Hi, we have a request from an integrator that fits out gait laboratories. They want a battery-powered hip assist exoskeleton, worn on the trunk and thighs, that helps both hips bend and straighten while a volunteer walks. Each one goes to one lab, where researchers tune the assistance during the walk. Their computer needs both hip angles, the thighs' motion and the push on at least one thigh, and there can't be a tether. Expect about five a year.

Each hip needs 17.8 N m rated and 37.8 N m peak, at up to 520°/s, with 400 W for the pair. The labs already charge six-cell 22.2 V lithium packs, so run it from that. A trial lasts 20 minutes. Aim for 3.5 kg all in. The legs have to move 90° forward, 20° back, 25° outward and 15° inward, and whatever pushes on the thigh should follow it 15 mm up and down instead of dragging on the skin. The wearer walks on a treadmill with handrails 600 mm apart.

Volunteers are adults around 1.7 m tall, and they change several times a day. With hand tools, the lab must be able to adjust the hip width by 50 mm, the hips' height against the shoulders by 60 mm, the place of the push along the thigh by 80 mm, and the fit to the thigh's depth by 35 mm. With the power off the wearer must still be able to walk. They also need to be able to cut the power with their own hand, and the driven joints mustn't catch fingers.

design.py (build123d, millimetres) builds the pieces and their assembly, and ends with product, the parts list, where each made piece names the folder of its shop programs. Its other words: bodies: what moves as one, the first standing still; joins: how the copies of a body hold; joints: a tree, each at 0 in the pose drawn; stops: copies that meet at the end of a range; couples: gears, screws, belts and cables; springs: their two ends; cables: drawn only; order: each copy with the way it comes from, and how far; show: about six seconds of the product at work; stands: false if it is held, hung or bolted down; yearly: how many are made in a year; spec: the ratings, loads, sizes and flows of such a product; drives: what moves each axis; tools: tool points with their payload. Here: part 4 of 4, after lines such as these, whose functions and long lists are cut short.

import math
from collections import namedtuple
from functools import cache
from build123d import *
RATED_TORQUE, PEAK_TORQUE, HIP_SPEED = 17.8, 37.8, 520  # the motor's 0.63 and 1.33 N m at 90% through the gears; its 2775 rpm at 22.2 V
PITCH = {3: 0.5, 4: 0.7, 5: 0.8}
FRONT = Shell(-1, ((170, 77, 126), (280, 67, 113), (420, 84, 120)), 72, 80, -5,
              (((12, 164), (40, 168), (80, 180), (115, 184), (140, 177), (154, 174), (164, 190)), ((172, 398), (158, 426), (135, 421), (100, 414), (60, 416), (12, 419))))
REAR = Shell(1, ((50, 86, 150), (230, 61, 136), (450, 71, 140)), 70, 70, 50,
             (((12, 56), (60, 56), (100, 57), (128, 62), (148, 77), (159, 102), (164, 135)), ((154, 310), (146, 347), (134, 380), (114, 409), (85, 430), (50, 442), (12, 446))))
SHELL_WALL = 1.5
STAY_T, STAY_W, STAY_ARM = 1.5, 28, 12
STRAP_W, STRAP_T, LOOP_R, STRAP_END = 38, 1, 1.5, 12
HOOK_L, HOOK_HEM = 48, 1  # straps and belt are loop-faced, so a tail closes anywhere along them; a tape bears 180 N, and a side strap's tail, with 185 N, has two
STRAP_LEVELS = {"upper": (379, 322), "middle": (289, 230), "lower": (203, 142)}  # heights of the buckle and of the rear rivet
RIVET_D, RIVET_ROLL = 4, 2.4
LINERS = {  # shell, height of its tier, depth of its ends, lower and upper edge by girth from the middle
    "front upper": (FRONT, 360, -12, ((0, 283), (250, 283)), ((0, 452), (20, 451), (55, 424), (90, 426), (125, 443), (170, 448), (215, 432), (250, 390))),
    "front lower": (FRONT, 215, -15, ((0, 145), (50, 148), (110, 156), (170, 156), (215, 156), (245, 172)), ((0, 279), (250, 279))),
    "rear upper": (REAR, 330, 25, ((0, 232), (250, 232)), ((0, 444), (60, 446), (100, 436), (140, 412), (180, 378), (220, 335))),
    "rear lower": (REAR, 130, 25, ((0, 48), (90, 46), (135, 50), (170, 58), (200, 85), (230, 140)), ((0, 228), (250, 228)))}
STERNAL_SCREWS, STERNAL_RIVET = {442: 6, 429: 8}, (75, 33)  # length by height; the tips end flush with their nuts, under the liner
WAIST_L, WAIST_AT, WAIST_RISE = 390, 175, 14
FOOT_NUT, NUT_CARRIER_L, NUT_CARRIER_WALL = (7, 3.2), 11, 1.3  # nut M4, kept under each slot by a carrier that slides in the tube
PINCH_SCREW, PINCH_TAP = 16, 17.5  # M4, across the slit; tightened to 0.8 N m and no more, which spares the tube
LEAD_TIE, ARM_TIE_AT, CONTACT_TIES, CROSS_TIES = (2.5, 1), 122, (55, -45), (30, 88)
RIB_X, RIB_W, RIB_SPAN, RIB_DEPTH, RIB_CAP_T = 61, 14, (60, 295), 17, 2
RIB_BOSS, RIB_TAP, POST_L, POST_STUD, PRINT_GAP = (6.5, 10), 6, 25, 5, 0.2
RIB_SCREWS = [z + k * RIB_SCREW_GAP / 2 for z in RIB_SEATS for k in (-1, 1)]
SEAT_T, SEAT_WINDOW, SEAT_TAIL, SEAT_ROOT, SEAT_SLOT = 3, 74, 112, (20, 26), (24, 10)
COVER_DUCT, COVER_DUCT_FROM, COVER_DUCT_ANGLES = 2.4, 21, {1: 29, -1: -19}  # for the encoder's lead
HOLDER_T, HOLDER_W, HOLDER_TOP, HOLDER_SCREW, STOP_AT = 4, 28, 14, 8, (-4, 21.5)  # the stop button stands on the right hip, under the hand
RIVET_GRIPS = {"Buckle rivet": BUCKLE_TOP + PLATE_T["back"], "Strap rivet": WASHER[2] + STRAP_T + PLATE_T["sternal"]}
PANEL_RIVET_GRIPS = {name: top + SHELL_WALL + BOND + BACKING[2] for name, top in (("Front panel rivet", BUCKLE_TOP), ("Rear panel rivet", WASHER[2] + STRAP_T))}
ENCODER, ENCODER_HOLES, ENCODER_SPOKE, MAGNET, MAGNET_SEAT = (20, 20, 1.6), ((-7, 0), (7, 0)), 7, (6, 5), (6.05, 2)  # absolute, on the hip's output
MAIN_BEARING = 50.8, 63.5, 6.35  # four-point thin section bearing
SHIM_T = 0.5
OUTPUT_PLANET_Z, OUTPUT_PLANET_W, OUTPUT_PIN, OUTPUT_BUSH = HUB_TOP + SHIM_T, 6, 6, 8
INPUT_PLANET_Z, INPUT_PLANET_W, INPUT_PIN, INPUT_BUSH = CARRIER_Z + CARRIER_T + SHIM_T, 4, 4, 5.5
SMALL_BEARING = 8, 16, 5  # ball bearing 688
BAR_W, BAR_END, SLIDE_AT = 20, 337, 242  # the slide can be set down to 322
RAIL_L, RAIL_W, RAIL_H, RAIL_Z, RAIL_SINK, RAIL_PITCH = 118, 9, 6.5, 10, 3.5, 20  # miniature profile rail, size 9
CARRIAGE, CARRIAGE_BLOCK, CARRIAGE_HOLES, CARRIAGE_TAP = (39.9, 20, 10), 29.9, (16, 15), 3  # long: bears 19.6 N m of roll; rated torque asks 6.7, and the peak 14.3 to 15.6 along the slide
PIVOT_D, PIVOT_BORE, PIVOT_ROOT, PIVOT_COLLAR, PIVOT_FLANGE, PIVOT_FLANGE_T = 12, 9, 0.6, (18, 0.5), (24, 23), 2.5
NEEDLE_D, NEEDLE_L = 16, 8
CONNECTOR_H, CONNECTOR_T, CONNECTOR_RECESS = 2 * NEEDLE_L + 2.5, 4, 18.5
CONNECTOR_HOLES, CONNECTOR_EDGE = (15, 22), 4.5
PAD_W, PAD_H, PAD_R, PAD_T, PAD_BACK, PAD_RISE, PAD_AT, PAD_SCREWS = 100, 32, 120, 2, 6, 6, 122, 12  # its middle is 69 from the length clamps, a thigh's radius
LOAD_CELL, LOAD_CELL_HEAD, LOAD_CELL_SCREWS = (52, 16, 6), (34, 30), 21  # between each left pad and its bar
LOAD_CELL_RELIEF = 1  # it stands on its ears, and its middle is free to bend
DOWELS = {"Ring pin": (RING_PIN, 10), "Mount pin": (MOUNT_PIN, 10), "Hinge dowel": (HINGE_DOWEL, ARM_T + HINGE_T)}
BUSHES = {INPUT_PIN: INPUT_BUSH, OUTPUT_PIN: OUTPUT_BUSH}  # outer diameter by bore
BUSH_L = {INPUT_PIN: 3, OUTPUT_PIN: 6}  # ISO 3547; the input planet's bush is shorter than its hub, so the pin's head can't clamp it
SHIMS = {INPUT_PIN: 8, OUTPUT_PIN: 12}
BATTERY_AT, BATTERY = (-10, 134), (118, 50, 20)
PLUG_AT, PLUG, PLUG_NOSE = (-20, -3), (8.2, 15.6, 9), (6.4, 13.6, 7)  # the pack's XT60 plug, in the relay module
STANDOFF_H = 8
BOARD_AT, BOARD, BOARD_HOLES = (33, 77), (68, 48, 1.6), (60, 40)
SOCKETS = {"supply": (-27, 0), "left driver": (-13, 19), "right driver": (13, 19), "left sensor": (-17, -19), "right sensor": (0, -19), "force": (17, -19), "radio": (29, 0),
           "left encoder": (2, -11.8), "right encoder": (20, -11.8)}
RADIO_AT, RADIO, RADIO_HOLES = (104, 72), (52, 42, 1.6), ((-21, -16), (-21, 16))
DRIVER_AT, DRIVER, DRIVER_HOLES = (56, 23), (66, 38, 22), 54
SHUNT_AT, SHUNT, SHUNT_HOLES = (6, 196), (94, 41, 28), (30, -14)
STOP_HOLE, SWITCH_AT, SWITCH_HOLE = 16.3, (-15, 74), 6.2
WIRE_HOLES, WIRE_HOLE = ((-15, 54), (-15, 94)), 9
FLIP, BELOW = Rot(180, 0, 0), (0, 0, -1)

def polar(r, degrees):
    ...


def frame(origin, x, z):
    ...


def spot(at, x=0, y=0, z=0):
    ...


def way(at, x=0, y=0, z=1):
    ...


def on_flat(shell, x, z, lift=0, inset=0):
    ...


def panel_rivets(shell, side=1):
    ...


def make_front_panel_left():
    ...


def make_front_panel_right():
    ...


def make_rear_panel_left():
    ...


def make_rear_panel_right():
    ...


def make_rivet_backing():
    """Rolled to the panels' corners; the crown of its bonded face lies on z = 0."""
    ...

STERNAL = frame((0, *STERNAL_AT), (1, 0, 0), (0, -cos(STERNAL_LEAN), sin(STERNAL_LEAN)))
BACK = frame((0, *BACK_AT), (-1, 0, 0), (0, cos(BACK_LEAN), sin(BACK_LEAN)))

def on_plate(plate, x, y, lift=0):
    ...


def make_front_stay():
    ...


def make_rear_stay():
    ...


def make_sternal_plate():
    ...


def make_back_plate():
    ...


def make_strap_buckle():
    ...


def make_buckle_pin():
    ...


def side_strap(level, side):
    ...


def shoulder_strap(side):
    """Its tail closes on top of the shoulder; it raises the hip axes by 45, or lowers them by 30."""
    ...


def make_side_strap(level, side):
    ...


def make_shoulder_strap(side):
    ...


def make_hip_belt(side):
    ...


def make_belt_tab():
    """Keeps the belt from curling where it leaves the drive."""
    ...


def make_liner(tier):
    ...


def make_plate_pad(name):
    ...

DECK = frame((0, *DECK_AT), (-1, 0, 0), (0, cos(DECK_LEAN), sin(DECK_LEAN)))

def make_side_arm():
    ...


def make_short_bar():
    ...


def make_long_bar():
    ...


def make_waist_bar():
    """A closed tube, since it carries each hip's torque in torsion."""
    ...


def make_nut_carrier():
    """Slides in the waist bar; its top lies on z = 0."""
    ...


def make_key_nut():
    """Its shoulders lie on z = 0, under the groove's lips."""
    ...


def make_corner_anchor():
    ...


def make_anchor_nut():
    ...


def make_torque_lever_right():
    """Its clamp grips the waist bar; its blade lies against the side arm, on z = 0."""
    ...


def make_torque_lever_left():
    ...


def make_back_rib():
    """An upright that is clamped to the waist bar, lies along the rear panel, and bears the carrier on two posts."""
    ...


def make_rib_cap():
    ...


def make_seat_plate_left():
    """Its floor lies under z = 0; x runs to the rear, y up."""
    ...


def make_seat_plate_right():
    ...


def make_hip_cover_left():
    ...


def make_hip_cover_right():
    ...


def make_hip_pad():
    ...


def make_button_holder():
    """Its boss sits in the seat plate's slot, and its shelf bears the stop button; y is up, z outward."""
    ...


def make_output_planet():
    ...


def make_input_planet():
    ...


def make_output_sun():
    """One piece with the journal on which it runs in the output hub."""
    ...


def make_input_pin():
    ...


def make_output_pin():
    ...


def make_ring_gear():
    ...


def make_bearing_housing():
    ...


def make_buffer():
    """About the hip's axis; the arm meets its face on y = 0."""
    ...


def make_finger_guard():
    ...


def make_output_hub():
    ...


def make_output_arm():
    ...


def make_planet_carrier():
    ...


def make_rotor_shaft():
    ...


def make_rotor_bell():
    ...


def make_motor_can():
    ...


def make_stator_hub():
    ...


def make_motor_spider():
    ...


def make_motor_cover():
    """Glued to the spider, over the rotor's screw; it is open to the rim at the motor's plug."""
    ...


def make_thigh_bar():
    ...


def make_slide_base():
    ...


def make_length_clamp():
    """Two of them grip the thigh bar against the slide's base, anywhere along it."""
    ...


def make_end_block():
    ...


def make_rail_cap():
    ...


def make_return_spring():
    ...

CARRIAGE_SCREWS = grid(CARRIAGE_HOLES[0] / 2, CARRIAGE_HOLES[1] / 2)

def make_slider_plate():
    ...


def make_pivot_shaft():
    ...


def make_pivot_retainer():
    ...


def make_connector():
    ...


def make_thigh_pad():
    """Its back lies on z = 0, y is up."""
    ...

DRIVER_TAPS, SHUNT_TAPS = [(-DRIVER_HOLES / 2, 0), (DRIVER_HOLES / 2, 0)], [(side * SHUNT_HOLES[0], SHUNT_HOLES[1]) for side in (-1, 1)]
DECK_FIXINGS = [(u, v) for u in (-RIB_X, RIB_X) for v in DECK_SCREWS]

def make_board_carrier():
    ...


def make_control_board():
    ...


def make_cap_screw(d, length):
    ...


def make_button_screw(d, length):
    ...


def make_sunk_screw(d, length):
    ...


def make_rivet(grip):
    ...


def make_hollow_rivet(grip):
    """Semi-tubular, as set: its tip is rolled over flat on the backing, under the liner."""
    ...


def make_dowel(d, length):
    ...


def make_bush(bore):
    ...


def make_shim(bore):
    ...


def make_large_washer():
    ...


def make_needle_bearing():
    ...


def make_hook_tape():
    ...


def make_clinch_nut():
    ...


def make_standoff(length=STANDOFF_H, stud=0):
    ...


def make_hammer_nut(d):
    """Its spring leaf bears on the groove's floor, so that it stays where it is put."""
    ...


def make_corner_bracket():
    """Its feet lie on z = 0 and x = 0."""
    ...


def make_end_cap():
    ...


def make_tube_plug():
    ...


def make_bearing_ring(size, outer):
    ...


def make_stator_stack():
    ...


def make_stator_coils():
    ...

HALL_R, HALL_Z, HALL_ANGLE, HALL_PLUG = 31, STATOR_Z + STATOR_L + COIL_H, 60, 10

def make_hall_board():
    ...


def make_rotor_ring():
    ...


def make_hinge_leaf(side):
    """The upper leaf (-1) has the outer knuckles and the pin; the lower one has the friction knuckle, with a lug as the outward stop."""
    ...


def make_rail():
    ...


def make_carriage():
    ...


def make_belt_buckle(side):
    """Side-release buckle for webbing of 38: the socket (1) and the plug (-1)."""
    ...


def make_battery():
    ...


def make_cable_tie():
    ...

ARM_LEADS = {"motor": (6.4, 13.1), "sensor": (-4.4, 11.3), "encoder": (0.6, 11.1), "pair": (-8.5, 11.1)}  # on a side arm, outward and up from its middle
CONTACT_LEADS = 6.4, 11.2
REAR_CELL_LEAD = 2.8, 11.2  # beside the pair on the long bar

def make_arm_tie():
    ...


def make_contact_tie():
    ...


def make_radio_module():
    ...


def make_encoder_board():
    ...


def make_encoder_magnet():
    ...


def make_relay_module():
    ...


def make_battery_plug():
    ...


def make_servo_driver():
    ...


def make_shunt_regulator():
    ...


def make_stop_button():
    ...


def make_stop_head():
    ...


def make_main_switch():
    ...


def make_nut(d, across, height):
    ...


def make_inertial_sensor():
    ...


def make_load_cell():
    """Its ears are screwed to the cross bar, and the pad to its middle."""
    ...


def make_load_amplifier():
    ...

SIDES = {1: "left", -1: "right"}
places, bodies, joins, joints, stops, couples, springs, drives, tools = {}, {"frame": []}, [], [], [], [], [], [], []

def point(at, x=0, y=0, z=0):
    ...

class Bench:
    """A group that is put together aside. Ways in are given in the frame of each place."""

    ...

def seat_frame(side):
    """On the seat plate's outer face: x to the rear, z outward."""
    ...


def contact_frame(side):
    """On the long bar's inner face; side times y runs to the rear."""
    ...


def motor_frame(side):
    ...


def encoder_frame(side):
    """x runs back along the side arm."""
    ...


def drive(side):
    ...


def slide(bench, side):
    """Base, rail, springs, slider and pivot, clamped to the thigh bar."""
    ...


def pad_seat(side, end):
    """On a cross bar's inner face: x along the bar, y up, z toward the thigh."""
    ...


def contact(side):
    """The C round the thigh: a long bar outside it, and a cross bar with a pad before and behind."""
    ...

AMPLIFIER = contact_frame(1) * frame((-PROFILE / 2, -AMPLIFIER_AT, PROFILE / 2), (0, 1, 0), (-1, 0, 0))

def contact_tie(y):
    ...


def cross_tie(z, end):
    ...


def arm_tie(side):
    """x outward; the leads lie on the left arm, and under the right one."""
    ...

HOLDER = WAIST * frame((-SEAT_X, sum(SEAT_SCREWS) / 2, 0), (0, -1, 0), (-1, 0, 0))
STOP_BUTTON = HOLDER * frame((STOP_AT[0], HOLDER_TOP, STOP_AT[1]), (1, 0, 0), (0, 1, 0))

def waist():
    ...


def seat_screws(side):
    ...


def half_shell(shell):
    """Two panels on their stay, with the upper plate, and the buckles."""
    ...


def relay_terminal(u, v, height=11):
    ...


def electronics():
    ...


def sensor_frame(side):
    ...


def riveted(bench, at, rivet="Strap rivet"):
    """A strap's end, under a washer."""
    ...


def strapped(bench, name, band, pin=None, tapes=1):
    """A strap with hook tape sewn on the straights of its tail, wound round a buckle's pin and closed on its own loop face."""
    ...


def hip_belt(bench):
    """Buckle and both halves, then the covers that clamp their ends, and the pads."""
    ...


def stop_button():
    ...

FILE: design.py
def exoskeleton():
    bench = Bench("exoskeleton")
    bench.take(waist())
    rear, rear_panels, back_plate, rear_pins = half_shell(REAR)
    bench.take(rear, come=(0, -1, 0), travel=150)
    bench.put("Button screw M3x8", *[on_flat(REAR, side * RIB_X, z, -STAY_T - SHELL_WALL) * FLIP for z in RIB_SCREWS for side in SIDES])
    for side, word in SIDES.items():
        hip = drive(side)
        slide(hip, side)
        hip.take(contact(side), contact_frame(side), (1, 0, 1), 10)
        hip.put("Cap screw M3x10", *[contact_frame(side) * Pos(0, end * CONNECTOR_HOLES[1], -CONNECTOR_T) * FLIP for end in (-1, 1)], travel=14, body=f"{word} pivot")
        bench.take(hip, seat_frame(side), travel=200)
        bench.put("Button screw M4x8", *[at * Pos(0, 0, SEAT_T) for at in seat_screws(side)])
    bench.take(stop_button(), HOLDER)
    bench.put("Button screw M4x12", HOLDER * Pos(HOLDER_SCREW, 0, HOLDER_T))
    bench.take(electronics(), DECK, travel=60)
    bench.put("Button screw M3x5", *[DECK * Pos(*p) for p in DECK_FIXINGS])

    front, front_panels, sternal_plate, front_pins = half_shell(FRONT)
    bench.take(front, come=(0, -1, 0), travel=100)
    loops = iter(front_pins)
    for (side, word), shoulder in zip(SIDES.items(), rear_pins):
        for level, rivet in zip(STRAP_LEVELS, panel_rivets(REAR, side)):
            strapped(bench, f"Side strap {level} {word}", side_strap(level, side), next(loops), 2)
            riveted(bench, rivet, "Rear panel rivet")
        strapped(bench, f"Shoulder strap {word}", shoulder_strap(side), shoulder)
        riveted(bench, on_plate(STERNAL, side * STERNAL_RIVET[0], STERNAL_RIVET[1]))
    for tier, (shell, *_) in LINERS.items():
        bench.put(f"Liner {tier}", Pos(), come=(0, -shell.way, 0), travel=40, join=(*(front_panels if shell is FRONT else rear_panels).values(), "glue"))  # on hook-and-loop strips
    bench.put("Sternal pad", Pos(), come=way(STERNAL, *BELOW), join=(sternal_plate, "glue"))
    bench.put("Back pad", Pos(), come=way(BACK, *BELOW), join=(back_plate, "glue"))
    hip_belt(bench)
    for side, word in SIDES.items():
        bench.put("Inertial sensor", sensor_frame(side), body=f"{word} pivot")
    return bench.steps


order = exoskeleton()


# ======== Cables


def cable(d, finish, start, *course, start_on="frame", end_on="frame"):
    """From one terminal's frame, out along its z, through points to another's. A point may name its body first."""
    *course, end = course
    on = [start_on, *[p[0] if len(p) > 3 else "frame" for p in course], end_on]
    points = [start.position, *[Vector(*p[-3:]) for p in course], end.position]
    ways = [way(start), *[((b - a).normalized() + (c - b).normalized()).normalized() for a, b, c in zip(points, points[1:], points[2:])], -way(end)]
    return {"d": d, "finish": finish, "through": [[body, point(Pos(p)), [round(c, 3) for c in w]] for body, p, w in zip(on, points, ways)]}


def pair(d, finishes, start, *course, **on):
    """Two leads side by side."""
    *course, end = course
    beside = lambda p, k: (*p[:-3], p[-3] + k * d / 2, *p[-2:])
    return [cable(d, finish, start * Pos(k * d / 2, 0, 0), *[beside(p, k) for p in course], end * Pos(k * d / 2, 0, 0), **on) for k, finish in zip((-1, 1), finishes)]


def tied(side, lead):
    """Forward through a side arm's tie."""
    return [tuple(spot(arm_tie(side), *ARM_LEADS[lead], z)) for z in (-9, 0, 9)]


def deck(u, v, w):
    return tuple(spot(DECK, u, v, w))


def socket(name):
    return DECK * Pos(*BOARD_AT, STANDOFF_H + BOARD[2]) * Pos(*SOCKETS[name])


def plug_terminal(pole):
    return relay_terminal(PLUG_AT[0], PLUG_AT[1] + 3.6 * pole, 11 + PLUG[2])


def driver_plug(side, u):
    return DECK * Pos(u - side * DRIVER_AT[0], DRIVER_AT[1] - DRIVER[1] / 2 + 4.5, DRIVER[2] - 1)


def motor_lead(side):
    """The last points of a motor's cable, over the top of the drive and into its plug."""
    plug = motor_frame(side) * Rot(0, 0, side * HALL_ANGLE) * Pos(HALL_R + 1.9, 0, HALL_Z + HALL_PLUG - 3.2) * Rot(0, 90, 0)
    return (side * 196, 42, 50), (side * 208, 10, 72), (side * 219, -26, 68), plug


def battery_lead(v):
    return DECK * Pos(BATTERY_AT[0] - BATTERY[0] / 2, BATTERY_AT[1] + v, BATTERY[2] / 2) * Rot(0, -90, 0)


def sensor_lead(side):
    """Through the side arm's tie, over the drive, and in a slack bow to the thigh."""
    to_arm = ((134, 204, 74), (146, 166, 66)) if side > 0 else ((-120, 196, -2), (-144, 162, 2))
    to_drive = ((152, 80, 46),) if side > 0 else ((-152, 88, -4), (-166, 64, -14), (-184, 52, 4), (-182, 46, 42))
    return (*to_arm, *tied(side, "sensor"), *to_drive, (side * 172, 0, 58), (side * 180, -66, 30), (side * 178, -100, -26), (f"{SIDES[side]} pivot", side * 136, -136, -96),
            sensor_frame(side) * Pos(0, 21.5, 6.5) * Rot(-90, 0, 0))


def encoder_lead(side):
    """Through the side arm's tie, along the arm, and through the cover's duct."""
    at, duct = encoder_frame(side), side * (COVER_DUCT_ANGLES[side] - WAIST_RISE)
    course = (80, 11.6, -12), (64, polar(56, duct)[1] * 0.85, -7), *[(*polar(r, duct), -SEAT_T - COVER_DUCT / 2) for r in (50, 43, 35, 28)], (*polar(22, duct + 2), -1.8), (12, 8, -1.6)
    to_arm = ((138, 200, 82), (151, 164, 68)) if side > 0 else ((-116, 202, -10), (-150, 164, -4))
    return (*to_arm, *tied(side, "encoder"), *[tuple(spot(at, *p)) for p in course], at * Pos(3, ENCODER[1] / 2 - 3, -SEAT_T / 2) * Rot(0, 90, 0))


def stop_lead(pole):
    """From before the carrier, under the right side arm, to a terminal of the stop button."""
    beside = lambda at, x, y, z: tuple(spot(at, x + pole, y, z))
    return (deck(30, 36 + 2 * pole, -15), deck(84, 20 + 2 * pole, -13), (-118, 160, 48 + 2 * pole), (-132 - pole, 142, 18), *[beside(arm_tie(-1), *ARM_LEADS["pair"], z) for z in (-9, 0, 9)],
            beside(arm_tie(-1), -2, 25, 19 + 3 * pole), beside(arm_tie(-1), 16, 32, 30 + 4 * pole), STOP_BUTTON * Pos(4 * pole, 0, -32) * FLIP)


behind = lambda at, u, w: DECK * Pos(at[0] + u, at[1], w) * FLIP
on_contact = lambda x, y, z: ("left pivot", *spot(contact_frame(1), x, y, z))
through_ties = lambda ties, lead=CONTACT_LEADS: [("left pivot", *spot(tie, *lead, z)) for tie in ties for z in (-8, 0, 8)]
cables = [
    # Battery to its plug
    cable(3.2, "red rubber", battery_lead(-8), deck(-98, 108, 18), deck(-104, 50, 36), deck(-97, -10, 44), deck(-99, -95, 34), deck(-86, -142, 26), deck(-75, -95, 38), deck(-87, -5, 60), deck(-86, 48, 56), plug_terminal(-1)),
    cable(3.2, "black rubber", battery_lead(8), deck(-96, 134, 16), deck(-100, 108, 36), deck(-86, 88, 50), plug_terminal(1)),
    # Relay to the drivers and the shunt regulator
    cable(4.5, "red rubber", relay_terminal(-11, -12), deck(-65, 46, 44), deck(-59, 24, 44), driver_plug(1, 0)),
    cable(4.5, "red rubber", relay_terminal(-2, -12), deck(-42, 58, 44), deck(0, 50, 48), deck(42, 20, 46), driver_plug(-1, 0)),
    cable(3.2, "black rubber", relay_terminal(7, -12), deck(-42, 70, 38), deck(-24, 86, 34), deck(*WIRE_HOLES[1], 12), deck(*WIRE_HOLES[1], -6), deck(-15, 118, -20), DECK * Pos(-15, SHUNT_AT[1] - SHUNT[1] / 2, -18) * Rot(90, 0, 0)),
    # Coil circuit: fuse, main switch, stop button, coil
    cable(1.6, "red rubber", relay_terminal(20, 1, 7), deck(-31, 69, 26), deck(-20, 59, 20), deck(-17, 55, 6), deck(-17, 55, -8), deck(-18, 60, -22), deck(-19, 69, -25), behind(SWITCH_AT, -4.7, -15.4)),
    cable(1.6, "red rubber", behind(SWITCH_AT, 0, -15.4), deck(-10, 66, -28), deck(4, 48, -22), *stop_lead(-1)),
    cable(1.6, "yellow rubber", relay_terminal(20, 6, 7), deck(-32, 75, 28), deck(-20, 63, 28), deck(-13, 53, 8), deck(-13, 53, -6), deck(0, 46, -16), *stop_lead(1)),
    # Control board: supply, commands, radio
    cable(2.4, "red rubber", relay_terminal(20, 11, 7), deck(-27, 86, 29), deck(-4, 82, 29), socket("supply")),
    cable(2.4, "white rubber", socket("left driver"), deck(10, 92, 36), deck(-16, 56, 56), deck(-32, 20, 42), driver_plug(1, 20)),
    cable(2.4, "yellow rubber", socket("right driver"), deck(54, 90, 32), deck(72, 52, 42), deck(77, 20, 38), driver_plug(-1, 20)),
    cable(2.4, "white rubber", socket("radio"), deck(72, 90, 32), deck(120, 112, 34), deck(152, 70, 34), deck(138, 48, 34), deck(126, 58, 30), DECK * Pos(RADIO_AT[0] + 20, RADIO_AT[1] - 6, STANDOFF_H + RADIO[2] + 8)),
    # Motors: phases and Hall sensors, with the spare length looped beside the rear shell
    cable(6, "black rubber", driver_plug(1, -20), (92, 252, 75), (112, 275, 150), (128, 255, 245), (136, 200, 310), (168, 160, 304), (197, 146, 240), (176, 150, 176), (128, 176, 180), (108, 186, 245), (134, 168, 300), (166, 128, 290),
          (174, 122, 200), (170, 164, 122), (162, 160, 66), *tied(1, "motor"), (172, 78, 48), *motor_lead(1)),
    cable(6, "black rubber", driver_plug(-1, -20), (-20, 256, 62), (35, 272, 105), (88, 284, 185), (114, 258, 272), (126, 214, 322), (150, 196, 290), (142, 226, 200), (108, 262, 105), (66, 266, 20), (44, 228, -85), (-40, 176, -162),
          (-118, 150, -128), (-152, 172, -40), (-158, 160, 10), *tied(-1, "motor"), (-160, 92, 4), (-172, 70, -8), (-194, 60, 8), *motor_lead(-1)),
    # Sensors
    cable(2.4, "orange rubber", socket("left sensor"), deck(4, 48, 38), deck(-30, -6, 52), deck(-70, -44, 36), deck(-112, -4, 34), *sensor_lead(1), end_on="left pivot"),
    cable(2.4, "orange rubber", socket("right sensor"), deck(36, 46, 36), deck(50, -8, 52), deck(78, -40, 36), *sensor_lead(-1), end_on="right pivot"),
    *pair(2, ("yellow rubber", "black rubber"), socket("force"), deck(46, 44, 40), deck(10, -20, 48), deck(-70, -30, 42), (124, 204, 66), (141, 166, 62), *tied(1, "pair"), (152, 92, 46), (176, 84, 36), (186, 96, -14),
          (196, 128, -80), (206, 190, -118), (208, 184, -186), on_contact(-24, 118, 18), *through_ties(map(contact_tie, CONTACT_TIES)), on_contact(-36, -68, 12), AMPLIFIER * Pos(12, 0, 15), end_on="left pivot"),
    cable(2.4, "orange rubber", AMPLIFIER * Pos(-12, 0, 15), on_contact(-36, -106, 6), on_contact(-20, -106, -8), *through_ties(cross_tie(z, -1) for z in CROSS_TIES), on_contact(-12, -106, -150), on_contact(-14, -104, -176), on_contact(-20, -93, -176),
          on_contact(-15, -88, -158), pad_seat(1, -1) * frame((LOAD_CELL_HEAD[0] / 2, 12, LOAD_CELL[2] / 2), (0, 0, 1), (1, 0, 0)), start_on="left pivot", end_on="left pivot"),
    cable(2.4, "orange rubber", pad_seat(1, 1) * frame((-LOAD_CELL_HEAD[0] / 2, 12, LOAD_CELL[2] / 2), (0, 0, 1), (-1, 0, 0)), on_contact(-15, 88, -158), on_contact(-20, 93, -176), on_contact(-14, 104, -176), on_contact(-12, 106, -150),
          *through_ties(cross_tie(z, 1) for z in CROSS_TIES[::-1]), on_contact(-15, 104, -4), on_contact(-13, 84, 11), *through_ties(map(contact_tie, CONTACT_TIES), REAR_CELL_LEAD),
          on_contact(-26, -66, 3), on_contact(-44, -84, 8), on_contact(-40, -99, 14), AMPLIFIER * Pos(-12, -5, 15), start_on="left pivot", end_on="left pivot"),
    # Encoders
    cable(2, "purple rubber", socket("left encoder"), deck(30, 56, 40), deck(-4, 10, 50), deck(-60, -16, 44), deck(-112, 12, 36), *encoder_lead(1)),
    cable(2, "purple rubber", socket("right encoder"), deck(56, 54, 38), deck(62, -4, 46), deck(84, -44, 30), *encoder_lead(-1))]

if __name__ == "__main__":
    assembly = Compound(children=[
        places["Waist bar"][0] * make_waist_bar(),  # Waist bar-1
        *[at * piece for piece in [make_back_rib()] for at in places["Back rib"]],  # Back rib
        *[at * piece for piece in [make_rib_cap()] for at in places["Rib cap"]],  # Rib cap
        *[at * piece for piece in [make_standoff(POST_L, POST_STUD)] for at in places["Carrier post"]],  # Carrier post
        *[at * piece for piece in [make_cap_screw(4, PINCH_SCREW)] for at in places["Cap screw M4x16"]],  # Cap screw M4x16
        *[at * piece for piece in [make_nut_carrier()] for at in places["Nut carrier"]],  # Nut carrier
        *[at * piece for piece in [make_nut(4, *FOOT_NUT)] for at in places["Nut M4"]],  # Nut M4
        *[at * piece for piece in [make_side_arm()] for at in places["Side arm"]],  # Side arm
        *[at * piece for piece in [make_key_nut()] for at in places["Key nut"]],  # Key nut
        *[at * piece for piece in [make_hammer_nut(4)] for at in places["Hammer nut M4"]],  # Hammer nut M4
        *[at * piece for piece in [make_short_bar()] for at in places["Short bar"]],  # Short bar
        *[at * piece for piece in [make_corner_bracket()] for at in places["Corner bracket"]],  # Corner bracket
        *[at * piece for piece in [make_button_screw(4, 8)] for at in places["Button screw M4x8"]],  # Button screw M4x8
        places["Torque lever left"][0] * make_torque_lever_left(),  # Torque lever left-1
        places["Torque lever right"][0] * make_torque_lever_right(),  # Torque lever right-1
        *[at * piece for piece in [make_tube_plug()] for at in places["Tube plug"]],  # Tube plug
        *[at * piece for piece in [make_arm_tie()] for at in places["Arm tie"]],  # Arm tie
        places["Rear stay"][0] * make_rear_stay(),  # Rear stay-1
        *[at * piece for piece in [make_clinch_nut()] for at in places["Clinch nut"]],  # Clinch nut
        places["Rear panel left"][0] * make_rear_panel_left(),  # Rear panel left-1
        places["Rear panel right"][0] * make_rear_panel_right(),  # Rear panel right-1
        *[at * piece for piece in [make_button_screw(3, 5)] for at in places["Button screw M3x5"]],  # Button screw M3x5
        places["Back plate"][0] * make_back_plate(),  # Back plate-1
        *[at * piece for piece in [make_button_screw(3, 6)] for at in places["Button screw M3x6"]],  # Button screw M3x6
        *[at * piece for piece in [make_strap_buckle()] for at in places["Strap buckle"]],  # Strap buckle
        *[at * piece for piece in [make_buckle_pin()] for at in places["Buckle pin"]],  # Buckle pin
        *[at * piece for piece in [make_rivet(RIVET_GRIPS["Buckle rivet"])] for at in places["Buckle rivet"]],  # Buckle rivet
        *[at * piece for piece in [make_rivet_backing()] for at in places["Rivet backing"]],  # Rivet backing
        *[at * piece for piece in [make_hollow_rivet(PANEL_RIVET_GRIPS["Front panel rivet"])] for at in places["Front panel rivet"]],  # Front panel rivet
        *[at * piece for piece in [make_hollow_rivet(PANEL_RIVET_GRIPS["Rear panel rivet"])] for at in places["Rear panel rivet"]],  # Rear panel rivet
        *[at * piece for piece in [make_button_screw(3, 8)] for at in places["Button screw M3x8"]],  # Button screw M3x8
        *[at * piece for piece in [make_output_hub()] for at in places["Output hub"]],  # Output hub
        *[at * piece for piece in [make_bush(INPUT_PIN)] for at in places["Bush 4"]],  # Bush 4
        *[at * piece for piece in [make_output_pin()] for at in places["Output pin"]],  # Output pin
        *[at * piece for piece in [make_encoder_magnet()] for at in places["Encoder magnet"]],  # Encoder magnet
        *[at * piece for piece in [make_bearing_ring(MAIN_BEARING, True)] for at in places["Main bearing outer ring"]],  # Main bearing outer ring
        *[at * piece for piece in [make_bearing_ring(MAIN_BEARING, False)] for at in places["Main bearing inner ring"]],  # Main bearing inner ring
        *[at * piece for piece in [make_output_sun()] for at in places["Output sun"]],  # Output sun
        *[at * piece for piece in [make_planet_carrier()] for at in places["Planet carrier"]],  # Planet carrier
        *[at * piece for piece in [make_input_pin()] for at in places["Input pin"]],  # Input pin
        *[at * piece for piece in [make_rotor_shaft()] for at in places["Rotor shaft"]],  # Rotor shaft
        *[at * piece for piece in [make_rotor_bell()] for at in places["Rotor bell"]],  # Rotor bell
        *[at * piece for piece in [make_rotor_ring()] for at in places["Rotor ring"]],  # Rotor ring
        *[at * piece for piece in [make_stator_hub()] for at in places["Stator hub"]],  # Stator hub
        *[at * piece for piece in [make_stator_stack()] for at in places["Stator stack"]],  # Stator stack
        *[at * piece for piece in [make_stator_coils()] for at in places["Stator coils"]],  # Stator coils
        *[at * piece for piece in [make_hall_board()] for at in places["Hall board"]],  # Hall board
        *[at * piece for piece in [make_bearing_ring(SMALL_BEARING, True)] for at in places["Small bearing outer ring"]],  # Small bearing outer ring
        *[at * piece for piece in [make_bearing_ring(SMALL_BEARING, False)] for at in places["Small bearing inner ring"]],  # Small bearing inner ring
        *[at * piece for piece in [make_motor_spider()] for at in places["Motor spider"]],  # Motor spider
        *[at * piece for piece in [make_motor_cover()] for at in places["Motor cover"]],  # Motor cover
        *[at * piece for piece in [make_large_washer()] for at in places["Large washer"]],  # Large washer
        *[at * piece for piece in [make_bearing_housing()] for at in places["Bearing housing"]],  # Bearing housing
        *[at * piece for piece in [make_dowel(*DOWELS["Ring pin"])] for at in places["Ring pin"]],  # Ring pin
        *[at * piece for piece in [make_output_arm()] for at in places["Output arm"]],  # Output arm
        *[at * piece for piece in [make_button_screw(4, 12)] for at in places["Button screw M4x12"]],  # Button screw M4x12
        *[at * piece for piece in [make_finger_guard()] for at in places["Finger guard"]],  # Finger guard
        *[at * piece for piece in [make_ring_gear()] for at in places["Ring gear"]],  # Ring gear
        *[at * piece for piece in [make_shim(OUTPUT_PIN)] for at in places["Shim 6"]],  # Shim 6
        *[at * piece for piece in [make_shim(INPUT_PIN)] for at in places["Shim 4"]],  # Shim 4
        *[at * piece for piece in [make_output_planet()] for at in places["Output planet"]],  # Output planet
        *[at * piece for piece in [make_bush(OUTPUT_PIN)] for at in places["Bush 6"]],  # Bush 6
        *[at * piece for piece in [make_input_planet()] for at in places["Input planet"]],  # Input planet
        *[at * piece for piece in [make_motor_can()] for at in places["Motor can"]],  # Motor can
        *[at * piece for piece in [make_cap_screw(3, 40)] for at in places["Cap screw M3x40"]],  # Cap screw M3x40
        *[at * piece for piece in [make_hinge_leaf(-1)] for at in places["Hinge upper leaf"]],  # Hinge upper leaf
        *[at * piece for piece in [make_hinge_leaf(1)] for at in places["Hinge lower leaf"]],  # Hinge lower leaf
        *[at * piece for piece in [make_sunk_screw(4, 8)] for at in places["Sunk screw M4x8"]],  # Sunk screw M4x8
        *[at * piece for piece in [make_thigh_bar()] for at in places["Thigh bar"]],  # Thigh bar
        *[at * piece for piece in [make_dowel(*DOWELS["Hinge dowel"])] for at in places["Hinge dowel"]],  # Hinge dowel
        *[at * piece for piece in [make_dowel(*DOWELS["Mount pin"])] for at in places["Mount pin"]],  # Mount pin
        *[at * piece for piece in [make_buffer()] for at in places["Buffer"]],  # Buffer
        places["Seat plate left"][0] * make_seat_plate_left(),  # Seat plate left-1
        places["Seat plate right"][0] * make_seat_plate_right(),  # Seat plate right-1
        *[at * piece for piece in [make_encoder_board()] for at in places["Encoder board"]],  # Encoder board
        *[at * piece for piece in [make_button_screw(4, 16)] for at in places["Button screw M4x16"]],  # Button screw M4x16
        *[at * piece for piece in [make_slide_base()] for at in places["Slide base"]],  # Slide base
        *[at * piece for piece in [make_length_clamp()] for at in places["Length clamp"]],  # Length clamp
        *[at * piece for piece in [make_sunk_screw(3, 12)] for at in places["Sunk screw M3x12"]],  # Sunk screw M3x12

        *[at * piece for piece in [make_end_block()] for at in places["End block"]],  # End block
        *[at * piece for piece in [make_rail()] for at in places["Rail"]],  # Rail
        *[at * piece for piece in [make_carriage()] for at in places["Carriage"]],  # Carriage
        *[at * piece for piece in [make_return_spring()] for at in places["Return spring"]],  # Return spring
        *[at * piece for piece in [make_rail_cap()] for at in places["Rail cap"]],  # Rail cap
        *[at * piece for piece in [make_cap_screw(3, 20)] for at in places["Cap screw M3x20"]],  # Cap screw M3x20
        *[at * piece for piece in [make_slider_plate()] for at in places["Slider plate"]],  # Slider plate
        *[at * piece for piece in [make_pivot_shaft()] for at in places["Pivot shaft"]],  # Pivot shaft
        *[at * piece for piece in [make_sunk_screw(3, 8)] for at in places["Sunk screw M3x8"]],  # Sunk screw M3x8
        *[at * piece for piece in [make_connector()] for at in places["Connector"]],  # Connector
        *[at * piece for piece in [make_needle_bearing()] for at in places["Needle bearing"]],  # Needle bearing
        *[at * piece for piece in [make_pivot_retainer()] for at in places["Pivot retainer"]],  # Pivot retainer
        *[at * piece for piece in [make_long_bar()] for at in places["Long bar"]],  # Long bar
        *[at * piece for piece in [make_anchor_nut()] for at in places["Anchor nut"]],  # Anchor nut
        *[at * piece for piece in [make_corner_anchor()] for at in places["Corner anchor"]],  # Corner anchor
        *[at * piece for piece in [make_hammer_nut(3)] for at in places["Hammer nut M3"]],  # Hammer nut M3
        *[at * piece for piece in [make_load_cell()] for at in places["Load cell"]],  # Load cell
        *[at * piece for piece in [make_sunk_screw(3, 10)] for at in places["Sunk screw M3x10"]],  # Sunk screw M3x10
        *[at * piece for piece in [make_thigh_pad()] for at in places["Thigh pad"]],  # Thigh pad
        *[at * piece for piece in [make_end_cap()] for at in places["End cap"]],  # End cap
        *[at * piece for piece in [make_button_screw(5, 12)] for at in places["Button screw M5x12"]],  # Button screw M5x12
        places["Load amplifier"][0] * make_load_amplifier(),  # Load amplifier-1
        *[at * piece for piece in [make_contact_tie()] for at in places["Contact tie"]],  # Contact tie
        *[at * piece for piece in [make_cap_screw(3, 10)] for at in places["Cap screw M3x10"]],  # Cap screw M3x10
        places["Board carrier"][0] * make_board_carrier(),  # Board carrier-1
        *[at * piece for piece in [make_standoff()] for at in places["Standoff"]],  # Standoff
        *[at * piece for piece in [make_servo_driver()] for at in places["Servo driver"]],  # Servo driver
        places["Shunt regulator"][0] * make_shunt_regulator(),  # Shunt regulator-1
        places["Button holder"][0] * make_button_holder(),  # Button holder-1
        places["Stop button"][0] * make_stop_button(),  # Stop button-1
        places["Stop button head"][0] * make_stop_head(),  # Stop button head-1
        places["Stop button nut"][0] * make_nut(16, 19, 4.5),  # Stop button nut-1
        places["Main switch"][0] * make_main_switch(),  # Main switch-1
        places["Main switch nut"][0] * make_nut(6, 8, 2),  # Main switch nut-1
        places["Control board"][0] * make_control_board(),  # Control board-1
        places["Radio module"][0] * make_radio_module(),  # Radio module-1
        places["Relay module"][0] * make_relay_module(),  # Relay module-1
        places["Battery plug"][0] * make_battery_plug(),  # Battery plug-1
        places["Battery"][0] * make_battery(),  # Battery-1
        *[at * piece for piece in [make_cable_tie()] for at in places["Battery tie"]],  # Battery tie
        places["Front stay"][0] * make_front_stay(),  # Front stay-1
        places["Front panel left"][0] * make_front_panel_left(),  # Front panel left-1
        places["Front panel right"][0] * make_front_panel_right(),  # Front panel right-1
        places["Sternal plate"][0] * make_sternal_plate(),  # Sternal plate-1
        places["Side strap upper left"][0] * make_side_strap("upper", 1),  # Side strap upper left-1
        *[at * piece for piece in [make_hook_tape()] for at in places["Hook tape"]],  # Hook tape
        *[at * piece for piece in [make_rivet(RIVET_GRIPS["Strap rivet"])] for at in places["Strap rivet"]],  # Strap rivet
        places["Side strap middle left"][0] * make_side_strap("middle", 1),  # Side strap middle left-1
        places["Side strap lower left"][0] * make_side_strap("lower", 1),  # Side strap lower left-1
        places["Shoulder strap left"][0] * make_shoulder_strap(1),  # Shoulder strap left-1
        places["Side strap upper right"][0] * make_side_strap("upper", -1),  # Side strap upper right-1
        places["Side strap middle right"][0] * make_side_strap("middle", -1),  # Side strap middle right-1
        places["Side strap lower right"][0] * make_side_strap("lower", -1),  # Side strap lower right-1
        places["Shoulder strap right"][0] * make_shoulder_strap(-1),  # Shoulder strap right-1
        places["Liner front upper"][0] * make_liner("front upper"),  # Liner front upper-1
        places["Liner front lower"][0] * make_liner("front lower"),  # Liner front lower-1
        places["Liner rear upper"][0] * make_liner("rear upper"),  # Liner rear upper-1
        places["Liner rear lower"][0] * make_liner("rear lower"),  # Liner rear lower-1
        places["Sternal pad"][0] * make_plate_pad("sternal"),  # Sternal pad-1
        places["Back pad"][0] * make_plate_pad("back"),  # Back pad-1
        places["Belt buckle socket"][0] * make_belt_buckle(1),  # Belt buckle socket-1
        places["Belt buckle plug"][0] * make_belt_buckle(-1),  # Belt buckle plug-1
        places["Hip belt left"][0] * make_hip_belt(1),  # Hip belt left-1
        *[at * piece for piece in [make_belt_tab()] for at in places["Belt tab"]],  # Belt tab
        places["Hip cover left"][0] * make_hip_cover_left(),  # Hip cover left-1
        places["Hip cover right"][0] * make_hip_cover_right(),  # Hip cover right-1
        *[at * piece for piece in [make_hip_pad()] for at in places["Hip pad"]],  # Hip pad
        places["Hip belt right"][0] * make_hip_belt(-1),  # Hip belt right-1
        *[at * piece for piece in [make_inertial_sensor()] for at in places["Inertial sensor"]],  # Inertial sensor
    ])


def bought(name, material, finish, grams, **more):
    return {"bought": name, "material": material, "finish": finish, "grams": grams, **more}


def thread(d, top, bottom, points=((0, 0),), pitch=None, male=False):
    return [{"male": male, "d": d, "pitch": pitch or PITCH[d], "from": [*p, top], "to": [*p, bottom]} for p in points]


MADE = {
    ("ABS", "white plastic"): [f"{shell} panel {word}" for shell in ("Front", "Rear") for word in SIDES.values()],
    ("PA12", "white plastic"): ["Sternal plate", "Back plate", "Strap buckle", "Nut carrier", "Thigh pad"],
    ("PA12", "black plastic"): ["Rib cap", "Finger guard", "Motor cover", "Button holder", "Hip cover left", "Hip cover right"],
    ("TPU", "black rubber"): ["Buffer"],
    ("aluminium 6061-T6", "aluminium"): ["Rivet backing", "Waist bar"],
    ("aluminium 6061-T6", "white paint"): ["Front stay", "Rear stay"],
    ("fabric", "black fabric"): [f"{kind} {word}" for kind in (*(f"Side strap {level}" for level in STRAP_LEVELS), "Shoulder strap", "Hip belt") for word in SIDES.values()],
    ("foam", "black foam"): [*(f"Liner {tier}" for tier in LINERS), "Sternal pad", "Back pad", "Hip pad"],
    ("aluminium 6063-T6", "aluminium"): ["Side arm", "Short bar", "Long bar"],
    ("aluminium 7075-T6", "black anodised"): ["Seat plate left", "Seat plate right", "Bearing housing", "Motor spider", "End block"],
    ("aluminium 7075-T6", "grey anodised"): ["Ring gear", "Planet carrier", "Output arm", "Thigh bar"],
    ("aluminium 7075-T6", "aluminium"): ["Output hub", "Rotor bell", "Motor can", "Stator hub", "Length clamp", "Back rib", "Torque lever left", "Torque lever right", "Key nut", "Anchor nut", "Corner anchor"],
    ("aluminium 7075-T6", "#a8601c anodised"): ["Connector"],
    ("case-hardening steel 16MnCr5", "steel"): ["Output planet", "Input planet", "Output sun", "Rotor shaft", "Pivot shaft"],
    ("bearing steel 100Cr6", "ground steel"): ["Output pin", "Input pin"],
    ("stainless spring steel 301", "stainless steel"): ["Buckle pin"],
    ("phenolic laminate", "#a8601c plastic"): ["Slide base", "Rail cap", "Slider plate", "Pivot retainer", "Belt tab"],
    ("phenolic laminate", "#b89a48 plastic"): ["Board carrier"],
    ("spring steel", "steel"): ["Return spring"],
    ("FR4", "green"): ["Control board"]}
MOTOR = "frameless outrunner motor 72 x 12, 24 V 200 W, 0.63 N m rated, 1.33 N m peak, 3000 rpm, Hall sensors"
MAIN = "thin section bearing 50.8 x 63.5 x 6.35, four-point, 4 kN"
HINGE = "heavy torque hinge 38 x 38, aluminium on a hardened pin of 6, 2.3 N m, with a stop, for M4 and dowels of 3"
GUIDE = f"profile rail and carriage miniature 9, long, {RAIL_L} long, 2.55 kN"
CLASP = "low side-release buckle for webbing of 38 mm, acetal"
STOP = "latching stop button, round body 16 mm, head 30 mm, twist release, 1 NC 3 A"
SWITCH = "toggle switch M6, on-off, SPST, 3 A 250 V"
STANDARDS = {"Button": "ISO7380", "Cap": "ISO4762", "Sunk": "ISO10642"}
BOUGHT = {
    **{name: {"bought": f"{STANDARDS[name.split()[0]]} {name.split()[-1]}", "finish": "stainless steel"} for name in places if " screw " in name},
    **{name: {"bought": f"RIVET {RIVET_D}x{grip:g}", "material": "aluminium", "finish": "aluminium"} for name, grip in RIVET_GRIPS.items()},
    **{name: bought(f"semi-tubular rivet {RIVET_D} x {grip + RIVET_ROLL:.0f}, oval head, aluminium, grips {grip:.1f}", "aluminium", "aluminium", 0.35, set=True) for name, grip in PANEL_RIVET_GRIPS.items()},
    **{f"Hammer nut M{d}": bought(f"hammer nut with spring leaf for profile 20, slot 6, M{d}, steel", "mild steel", "zinc steel", 1.3, threads=thread(d, 1.1, -3.1)) for d in (3, 4)},
    **{f"Bush {d}": bought(f"wrapped composite bush {d} x {BUSHES[d]} x {BUSH_L[d]}", "mild steel strip with sintered bronze and PTFE lining", "tin-plated steel", grams) for d, grams in zip(BUSHES, (0.26, 1))},
    **{f"Shim {d}": {"bought": f"shim ring {d} x {outer} x {SHIM_T}, steel, DIN 988", "material": "steel", "finish": "steel"} for d, outer in SHIMS.items()},
    **{name: {"bought": f"hardened dowel pin {d} m6 x {length:g}, steel, ISO 8734", "material": "hardened steel", "finish": "ground steel"} for name, (d, length) in DOWELS.items()},
    "Nut M4": {"bought": "ISO4032 M4", "finish": "stainless steel"}, "Clinch nut": {"bought": "CLINCH M3"},
    "Needle bearing": bought(f"drawn cup needle bearing HK1208, {PIVOT_D} x {NEEDLE_D} x {NEEDLE_L}, 4.5 kN static, greased", "bearing steel", "bright steel", 3.3),
    "Hook tape": bought(f"sew-on hook tape {STRAP_W} wide, nylon, {HOOK_L} long, 10 N/cm2 in shear", "fabric", "black fabric", 0.6),
    "Carrier post": bought(f"hexagon standoff M3 x {POST_L}, male-female, 5.5 across flats, aluminium", "aluminium", "aluminium", 1.7, threads=thread(3, 0, -POST_STUD, male=True) + thread(3, POST_L, POST_L - STANDOFF_H)),
    "Encoder board": bought("absolute magnetic encoder board 12 bit, 3.3 V 0.03 W, analogue output, with a keyed socket", "FR4", "green plastic", 1.6),
    "Encoder magnet": bought("neodymium disc magnet 6 x 5, magnetised across", "neodymium", "nickel", 1.05),
    "Large washer": bought("large or penny washer ISO7093 M4, 12 x 1, zinc steel", "mild steel", "zinc steel", 0.77),
    "Standoff": bought("hexagon standoff M3 x 8, female-female, 5.5 across flats, aluminium", "aluminium", "aluminium", 0.45, threads=thread(3, 0, STANDOFF_H / 2) + thread(3, STANDOFF_H, STANDOFF_H / 2)),
    "Corner bracket": bought("corner bracket 20 x 20 for profile 20, die-cast aluminium", "aluminium A380", "aluminium", 6),
    "End cap": bought("end cap for profile 20 x 20", "PA6", "black plastic", 1),
    "Tube plug": bought("ribbed plug for square tube 20 x 20", "LDPE", "light grey plastic", 1.2),
    **{name: bought("cable tie 2.5 x 160, nylon, 80 N", "PA6", "black plastic", 0.4, flexible=True) for name in ("Arm tie", "Contact tie")},
    "Battery plug": bought("XT60 plug on the pack's leads, keyed, 60 A", "PA6", "yellow plastic", 3.5),
    "Small bearing outer ring": {"bought": "BEARING 688"}, "Small bearing inner ring": {"bought": "BEARING 688"},
    "Main bearing outer ring": bought(MAIN, "bearing steel", "ground steel", 22.9), "Main bearing inner ring": bought(MAIN, "bearing steel", "ground steel", 16),
    "Stator stack": bought(MOTOR, "laminated silicon steel", "#202020 paint", 58), "Stator coils": bought(MOTOR, "copper", "copper", 28),
    "Hall board": bought(MOTOR, "FR4", "black plastic", 2), "Rotor ring": bought(MOTOR, "steel ring with neodymium magnets", "blackened steel", 43),
    "Hinge upper leaf": bought(HINGE, "aluminium", "black paint", 18), "Hinge lower leaf": bought(HINGE, "aluminium", "black paint", 15),
    "Rail": bought(GUIDE, "bearing steel", "ground steel", 44.8), "Carriage": bought(GUIDE, "bearing steel", "ground steel", 26, threads=thread(3, CARRIAGE[2], CARRIAGE[2] - CARRIAGE_TAP, CARRIAGE_SCREWS)),
    "Belt buckle socket": bought(CLASP, "acetal", "black plastic", 8), "Belt buckle plug": bought(CLASP, "acetal", "black plastic", 7),
    "Battery": bought("lithium polymer pack 6S 22.2 V 1300 mAh, 45 A, with protection board and thermistor", "lithium polymer", "#f0501e plastic", 210),
    "Battery tie": bought("cable tie 7.6 x 300, nylon, 540 N", "PA6", "white plastic", 2.5, flexible=True),
    "Servo driver": bought("brushless servo driver 18 to 30 V, 10 A rated, 22 A peak, PWM command, Hall input, current and fault outputs, with heat sink", "aluminium", "black anodised", 45, threads=thread(3, 0, 5, DRIVER_TAPS)),
    "Shunt regulator": bought("shunt regulator 27 V, 10 W rated, 300 W peak, in a case", "aluminium", "black plastic", 40, threads=thread(3, 0, -5, SHUNT_TAPS)),
    "Relay module": bought("relay module 24 V coil, 30 A contact, with fuses 30 A and 1 A, XT60 socket and screw terminals", "FR4", "#14407a plastic", 30),
    "Radio module": bought("Bluetooth serial module 5 V 0.2 W on a carrier board", "FR4", "#14407a plastic", 12),
    "Stop button": bought(STOP, "PA6", "black plastic", 10, threads=thread(16, -0.5, -9.5, pitch=1, male=True)), "Stop button head": bought(STOP, "PA6", "red plastic", 6),
    "Stop button nut": bought("panel nut M16 x 1", "PA6", "grey plastic", 1.5, threads=thread(16, 0, 4.5, pitch=1)),
    "Main switch": bought(SWITCH, "brass", "chrome", 4, threads=thread(6, 0.5, 9, pitch=0.75, male=True)),
    "Main switch nut": bought("panel nut M6 x 0.75", "brass", "nickel", 0.4, threads=thread(6, 0, 2, pitch=0.75)),
    "Inertial sensor": bought("inertial sensor module 5 V 0.2 W, serial output, with skin tape", "ABS", "#181c28 plastic", 14),
    "Load cell": bought("miniature load cell 200 N, 5 V bridge", "aluminium", "#7a1c1c paint", 15, threads=thread(3, LOAD_CELL[2], LOAD_CELL_RELIEF, [(-PAD_SCREWS, 0), (PAD_SCREWS, 0)])),
    "Load amplifier": bought("bridge amplifier module 5 V 0.2 W, 0 to 3.3 V output with its zero at half", "FR4", "#2a6a9a plastic", 6)}

product = {
    "name": "Hip assist exoskeleton",
    "yearly": 5,
    "pieces": {**{name: {"folder": name.lower().replace(" ", "_"), "material": material, "finish": finish} for (material, finish), names in MADE.items() for name in names}, **BOUGHT},
    "bodies": bodies, "joins": joins, "joints": joints, "stops": stops, "couples": couples, "springs": springs, "drives": drives, "tools": tools,
    # Rails. 22.2 V from the pack through the 30 A fuse and the relay's contact: both servo drivers (9.8 A rated, 21 A peak each) and the shunt regulator.
    #   22.2 V through the 1 A fuse, the main switch and the stop button in series: the relay's coil and the control board (0.1 A), so that either cuts drives and control.
    #   When the button is released the board starts anew with both enable lines pulled low, so the drives stay off until the host calls for them.
    #   5 V, 0.5 A from the board's converter: inertial sensors, radio, load amplifier. 3.3 V, 0.1 A from its regulator: the microcontroller and both encoders.
    # Each motor and its Hall sensors: its own driver, by one black cable of 3 x 1 mm2 and 5 signal cores. There is no brake and no fan.
    # Drivers: PWM, direction and enable from the board, and current and fault back to it, by a white and a yellow lead. Inertial sensors: serial inputs, by the orange leads.
    # Hip encoders: analogue inputs, by the purple leads; by them the controller slows each hip before the ends of its range. Stop button: the red and yellow leads under the right side arm.
    # Load cells: one amplifier for both, the rear one wired in reverse, then an analogue input by the yellow and black leads. Radio: a serial port, by the white loop.
    # Plugs on the board: JST PH for the encoders on 3.3 V, and JST XH for the drivers and all that takes 5 V; like plugs have like pins.
    "cables": cables,
    "order": order,
    "show": [{"move": {"left hip": 35, "right hip": -15, "left slide": 12, "right slide": -10, "left pivot": 8, "right pivot": -8}, "seconds": 1},
             {"move": {"left hip": -15, "right hip": 35, "left slide": -10, "right slide": 12, "left pivot": -8, "right pivot": 8}, "seconds": 1.2},
             {"move": {"left hip": 75, "right hip": -15, "left slide": 18, "right slide": -10, "left pivot": 15, "right pivot": -8}, "seconds": 1.4},
             {"move": {"left hip": -15, "right hip": 75, "left slide": -10, "right slide": 18, "left pivot": -8, "right pivot": 15}, "seconds": 1.4},
             {"move": {"left hip": 0, "right hip": 0, "left slide": 0, "right slide": 0, "left pivot": 0, "right pivot": 0, "left hinge": 15, "right hinge": 15}, "seconds": 1},
             {"move": {"left hinge": 0, "right hinge": 0}, "seconds": 0.6}],
    "stands": False,
    "spec": {"grams": 3500, "volts": 22.2, "watts": 400,
             "loads": [{"joint": "left hip", "newton_metres": PEAK_TORQUE}, {"on": "Thigh pad-1", "newtons": round(PEAK_TORQUE / SLIDE_AT * 1000), "way": [0, -1, 0]}]}}
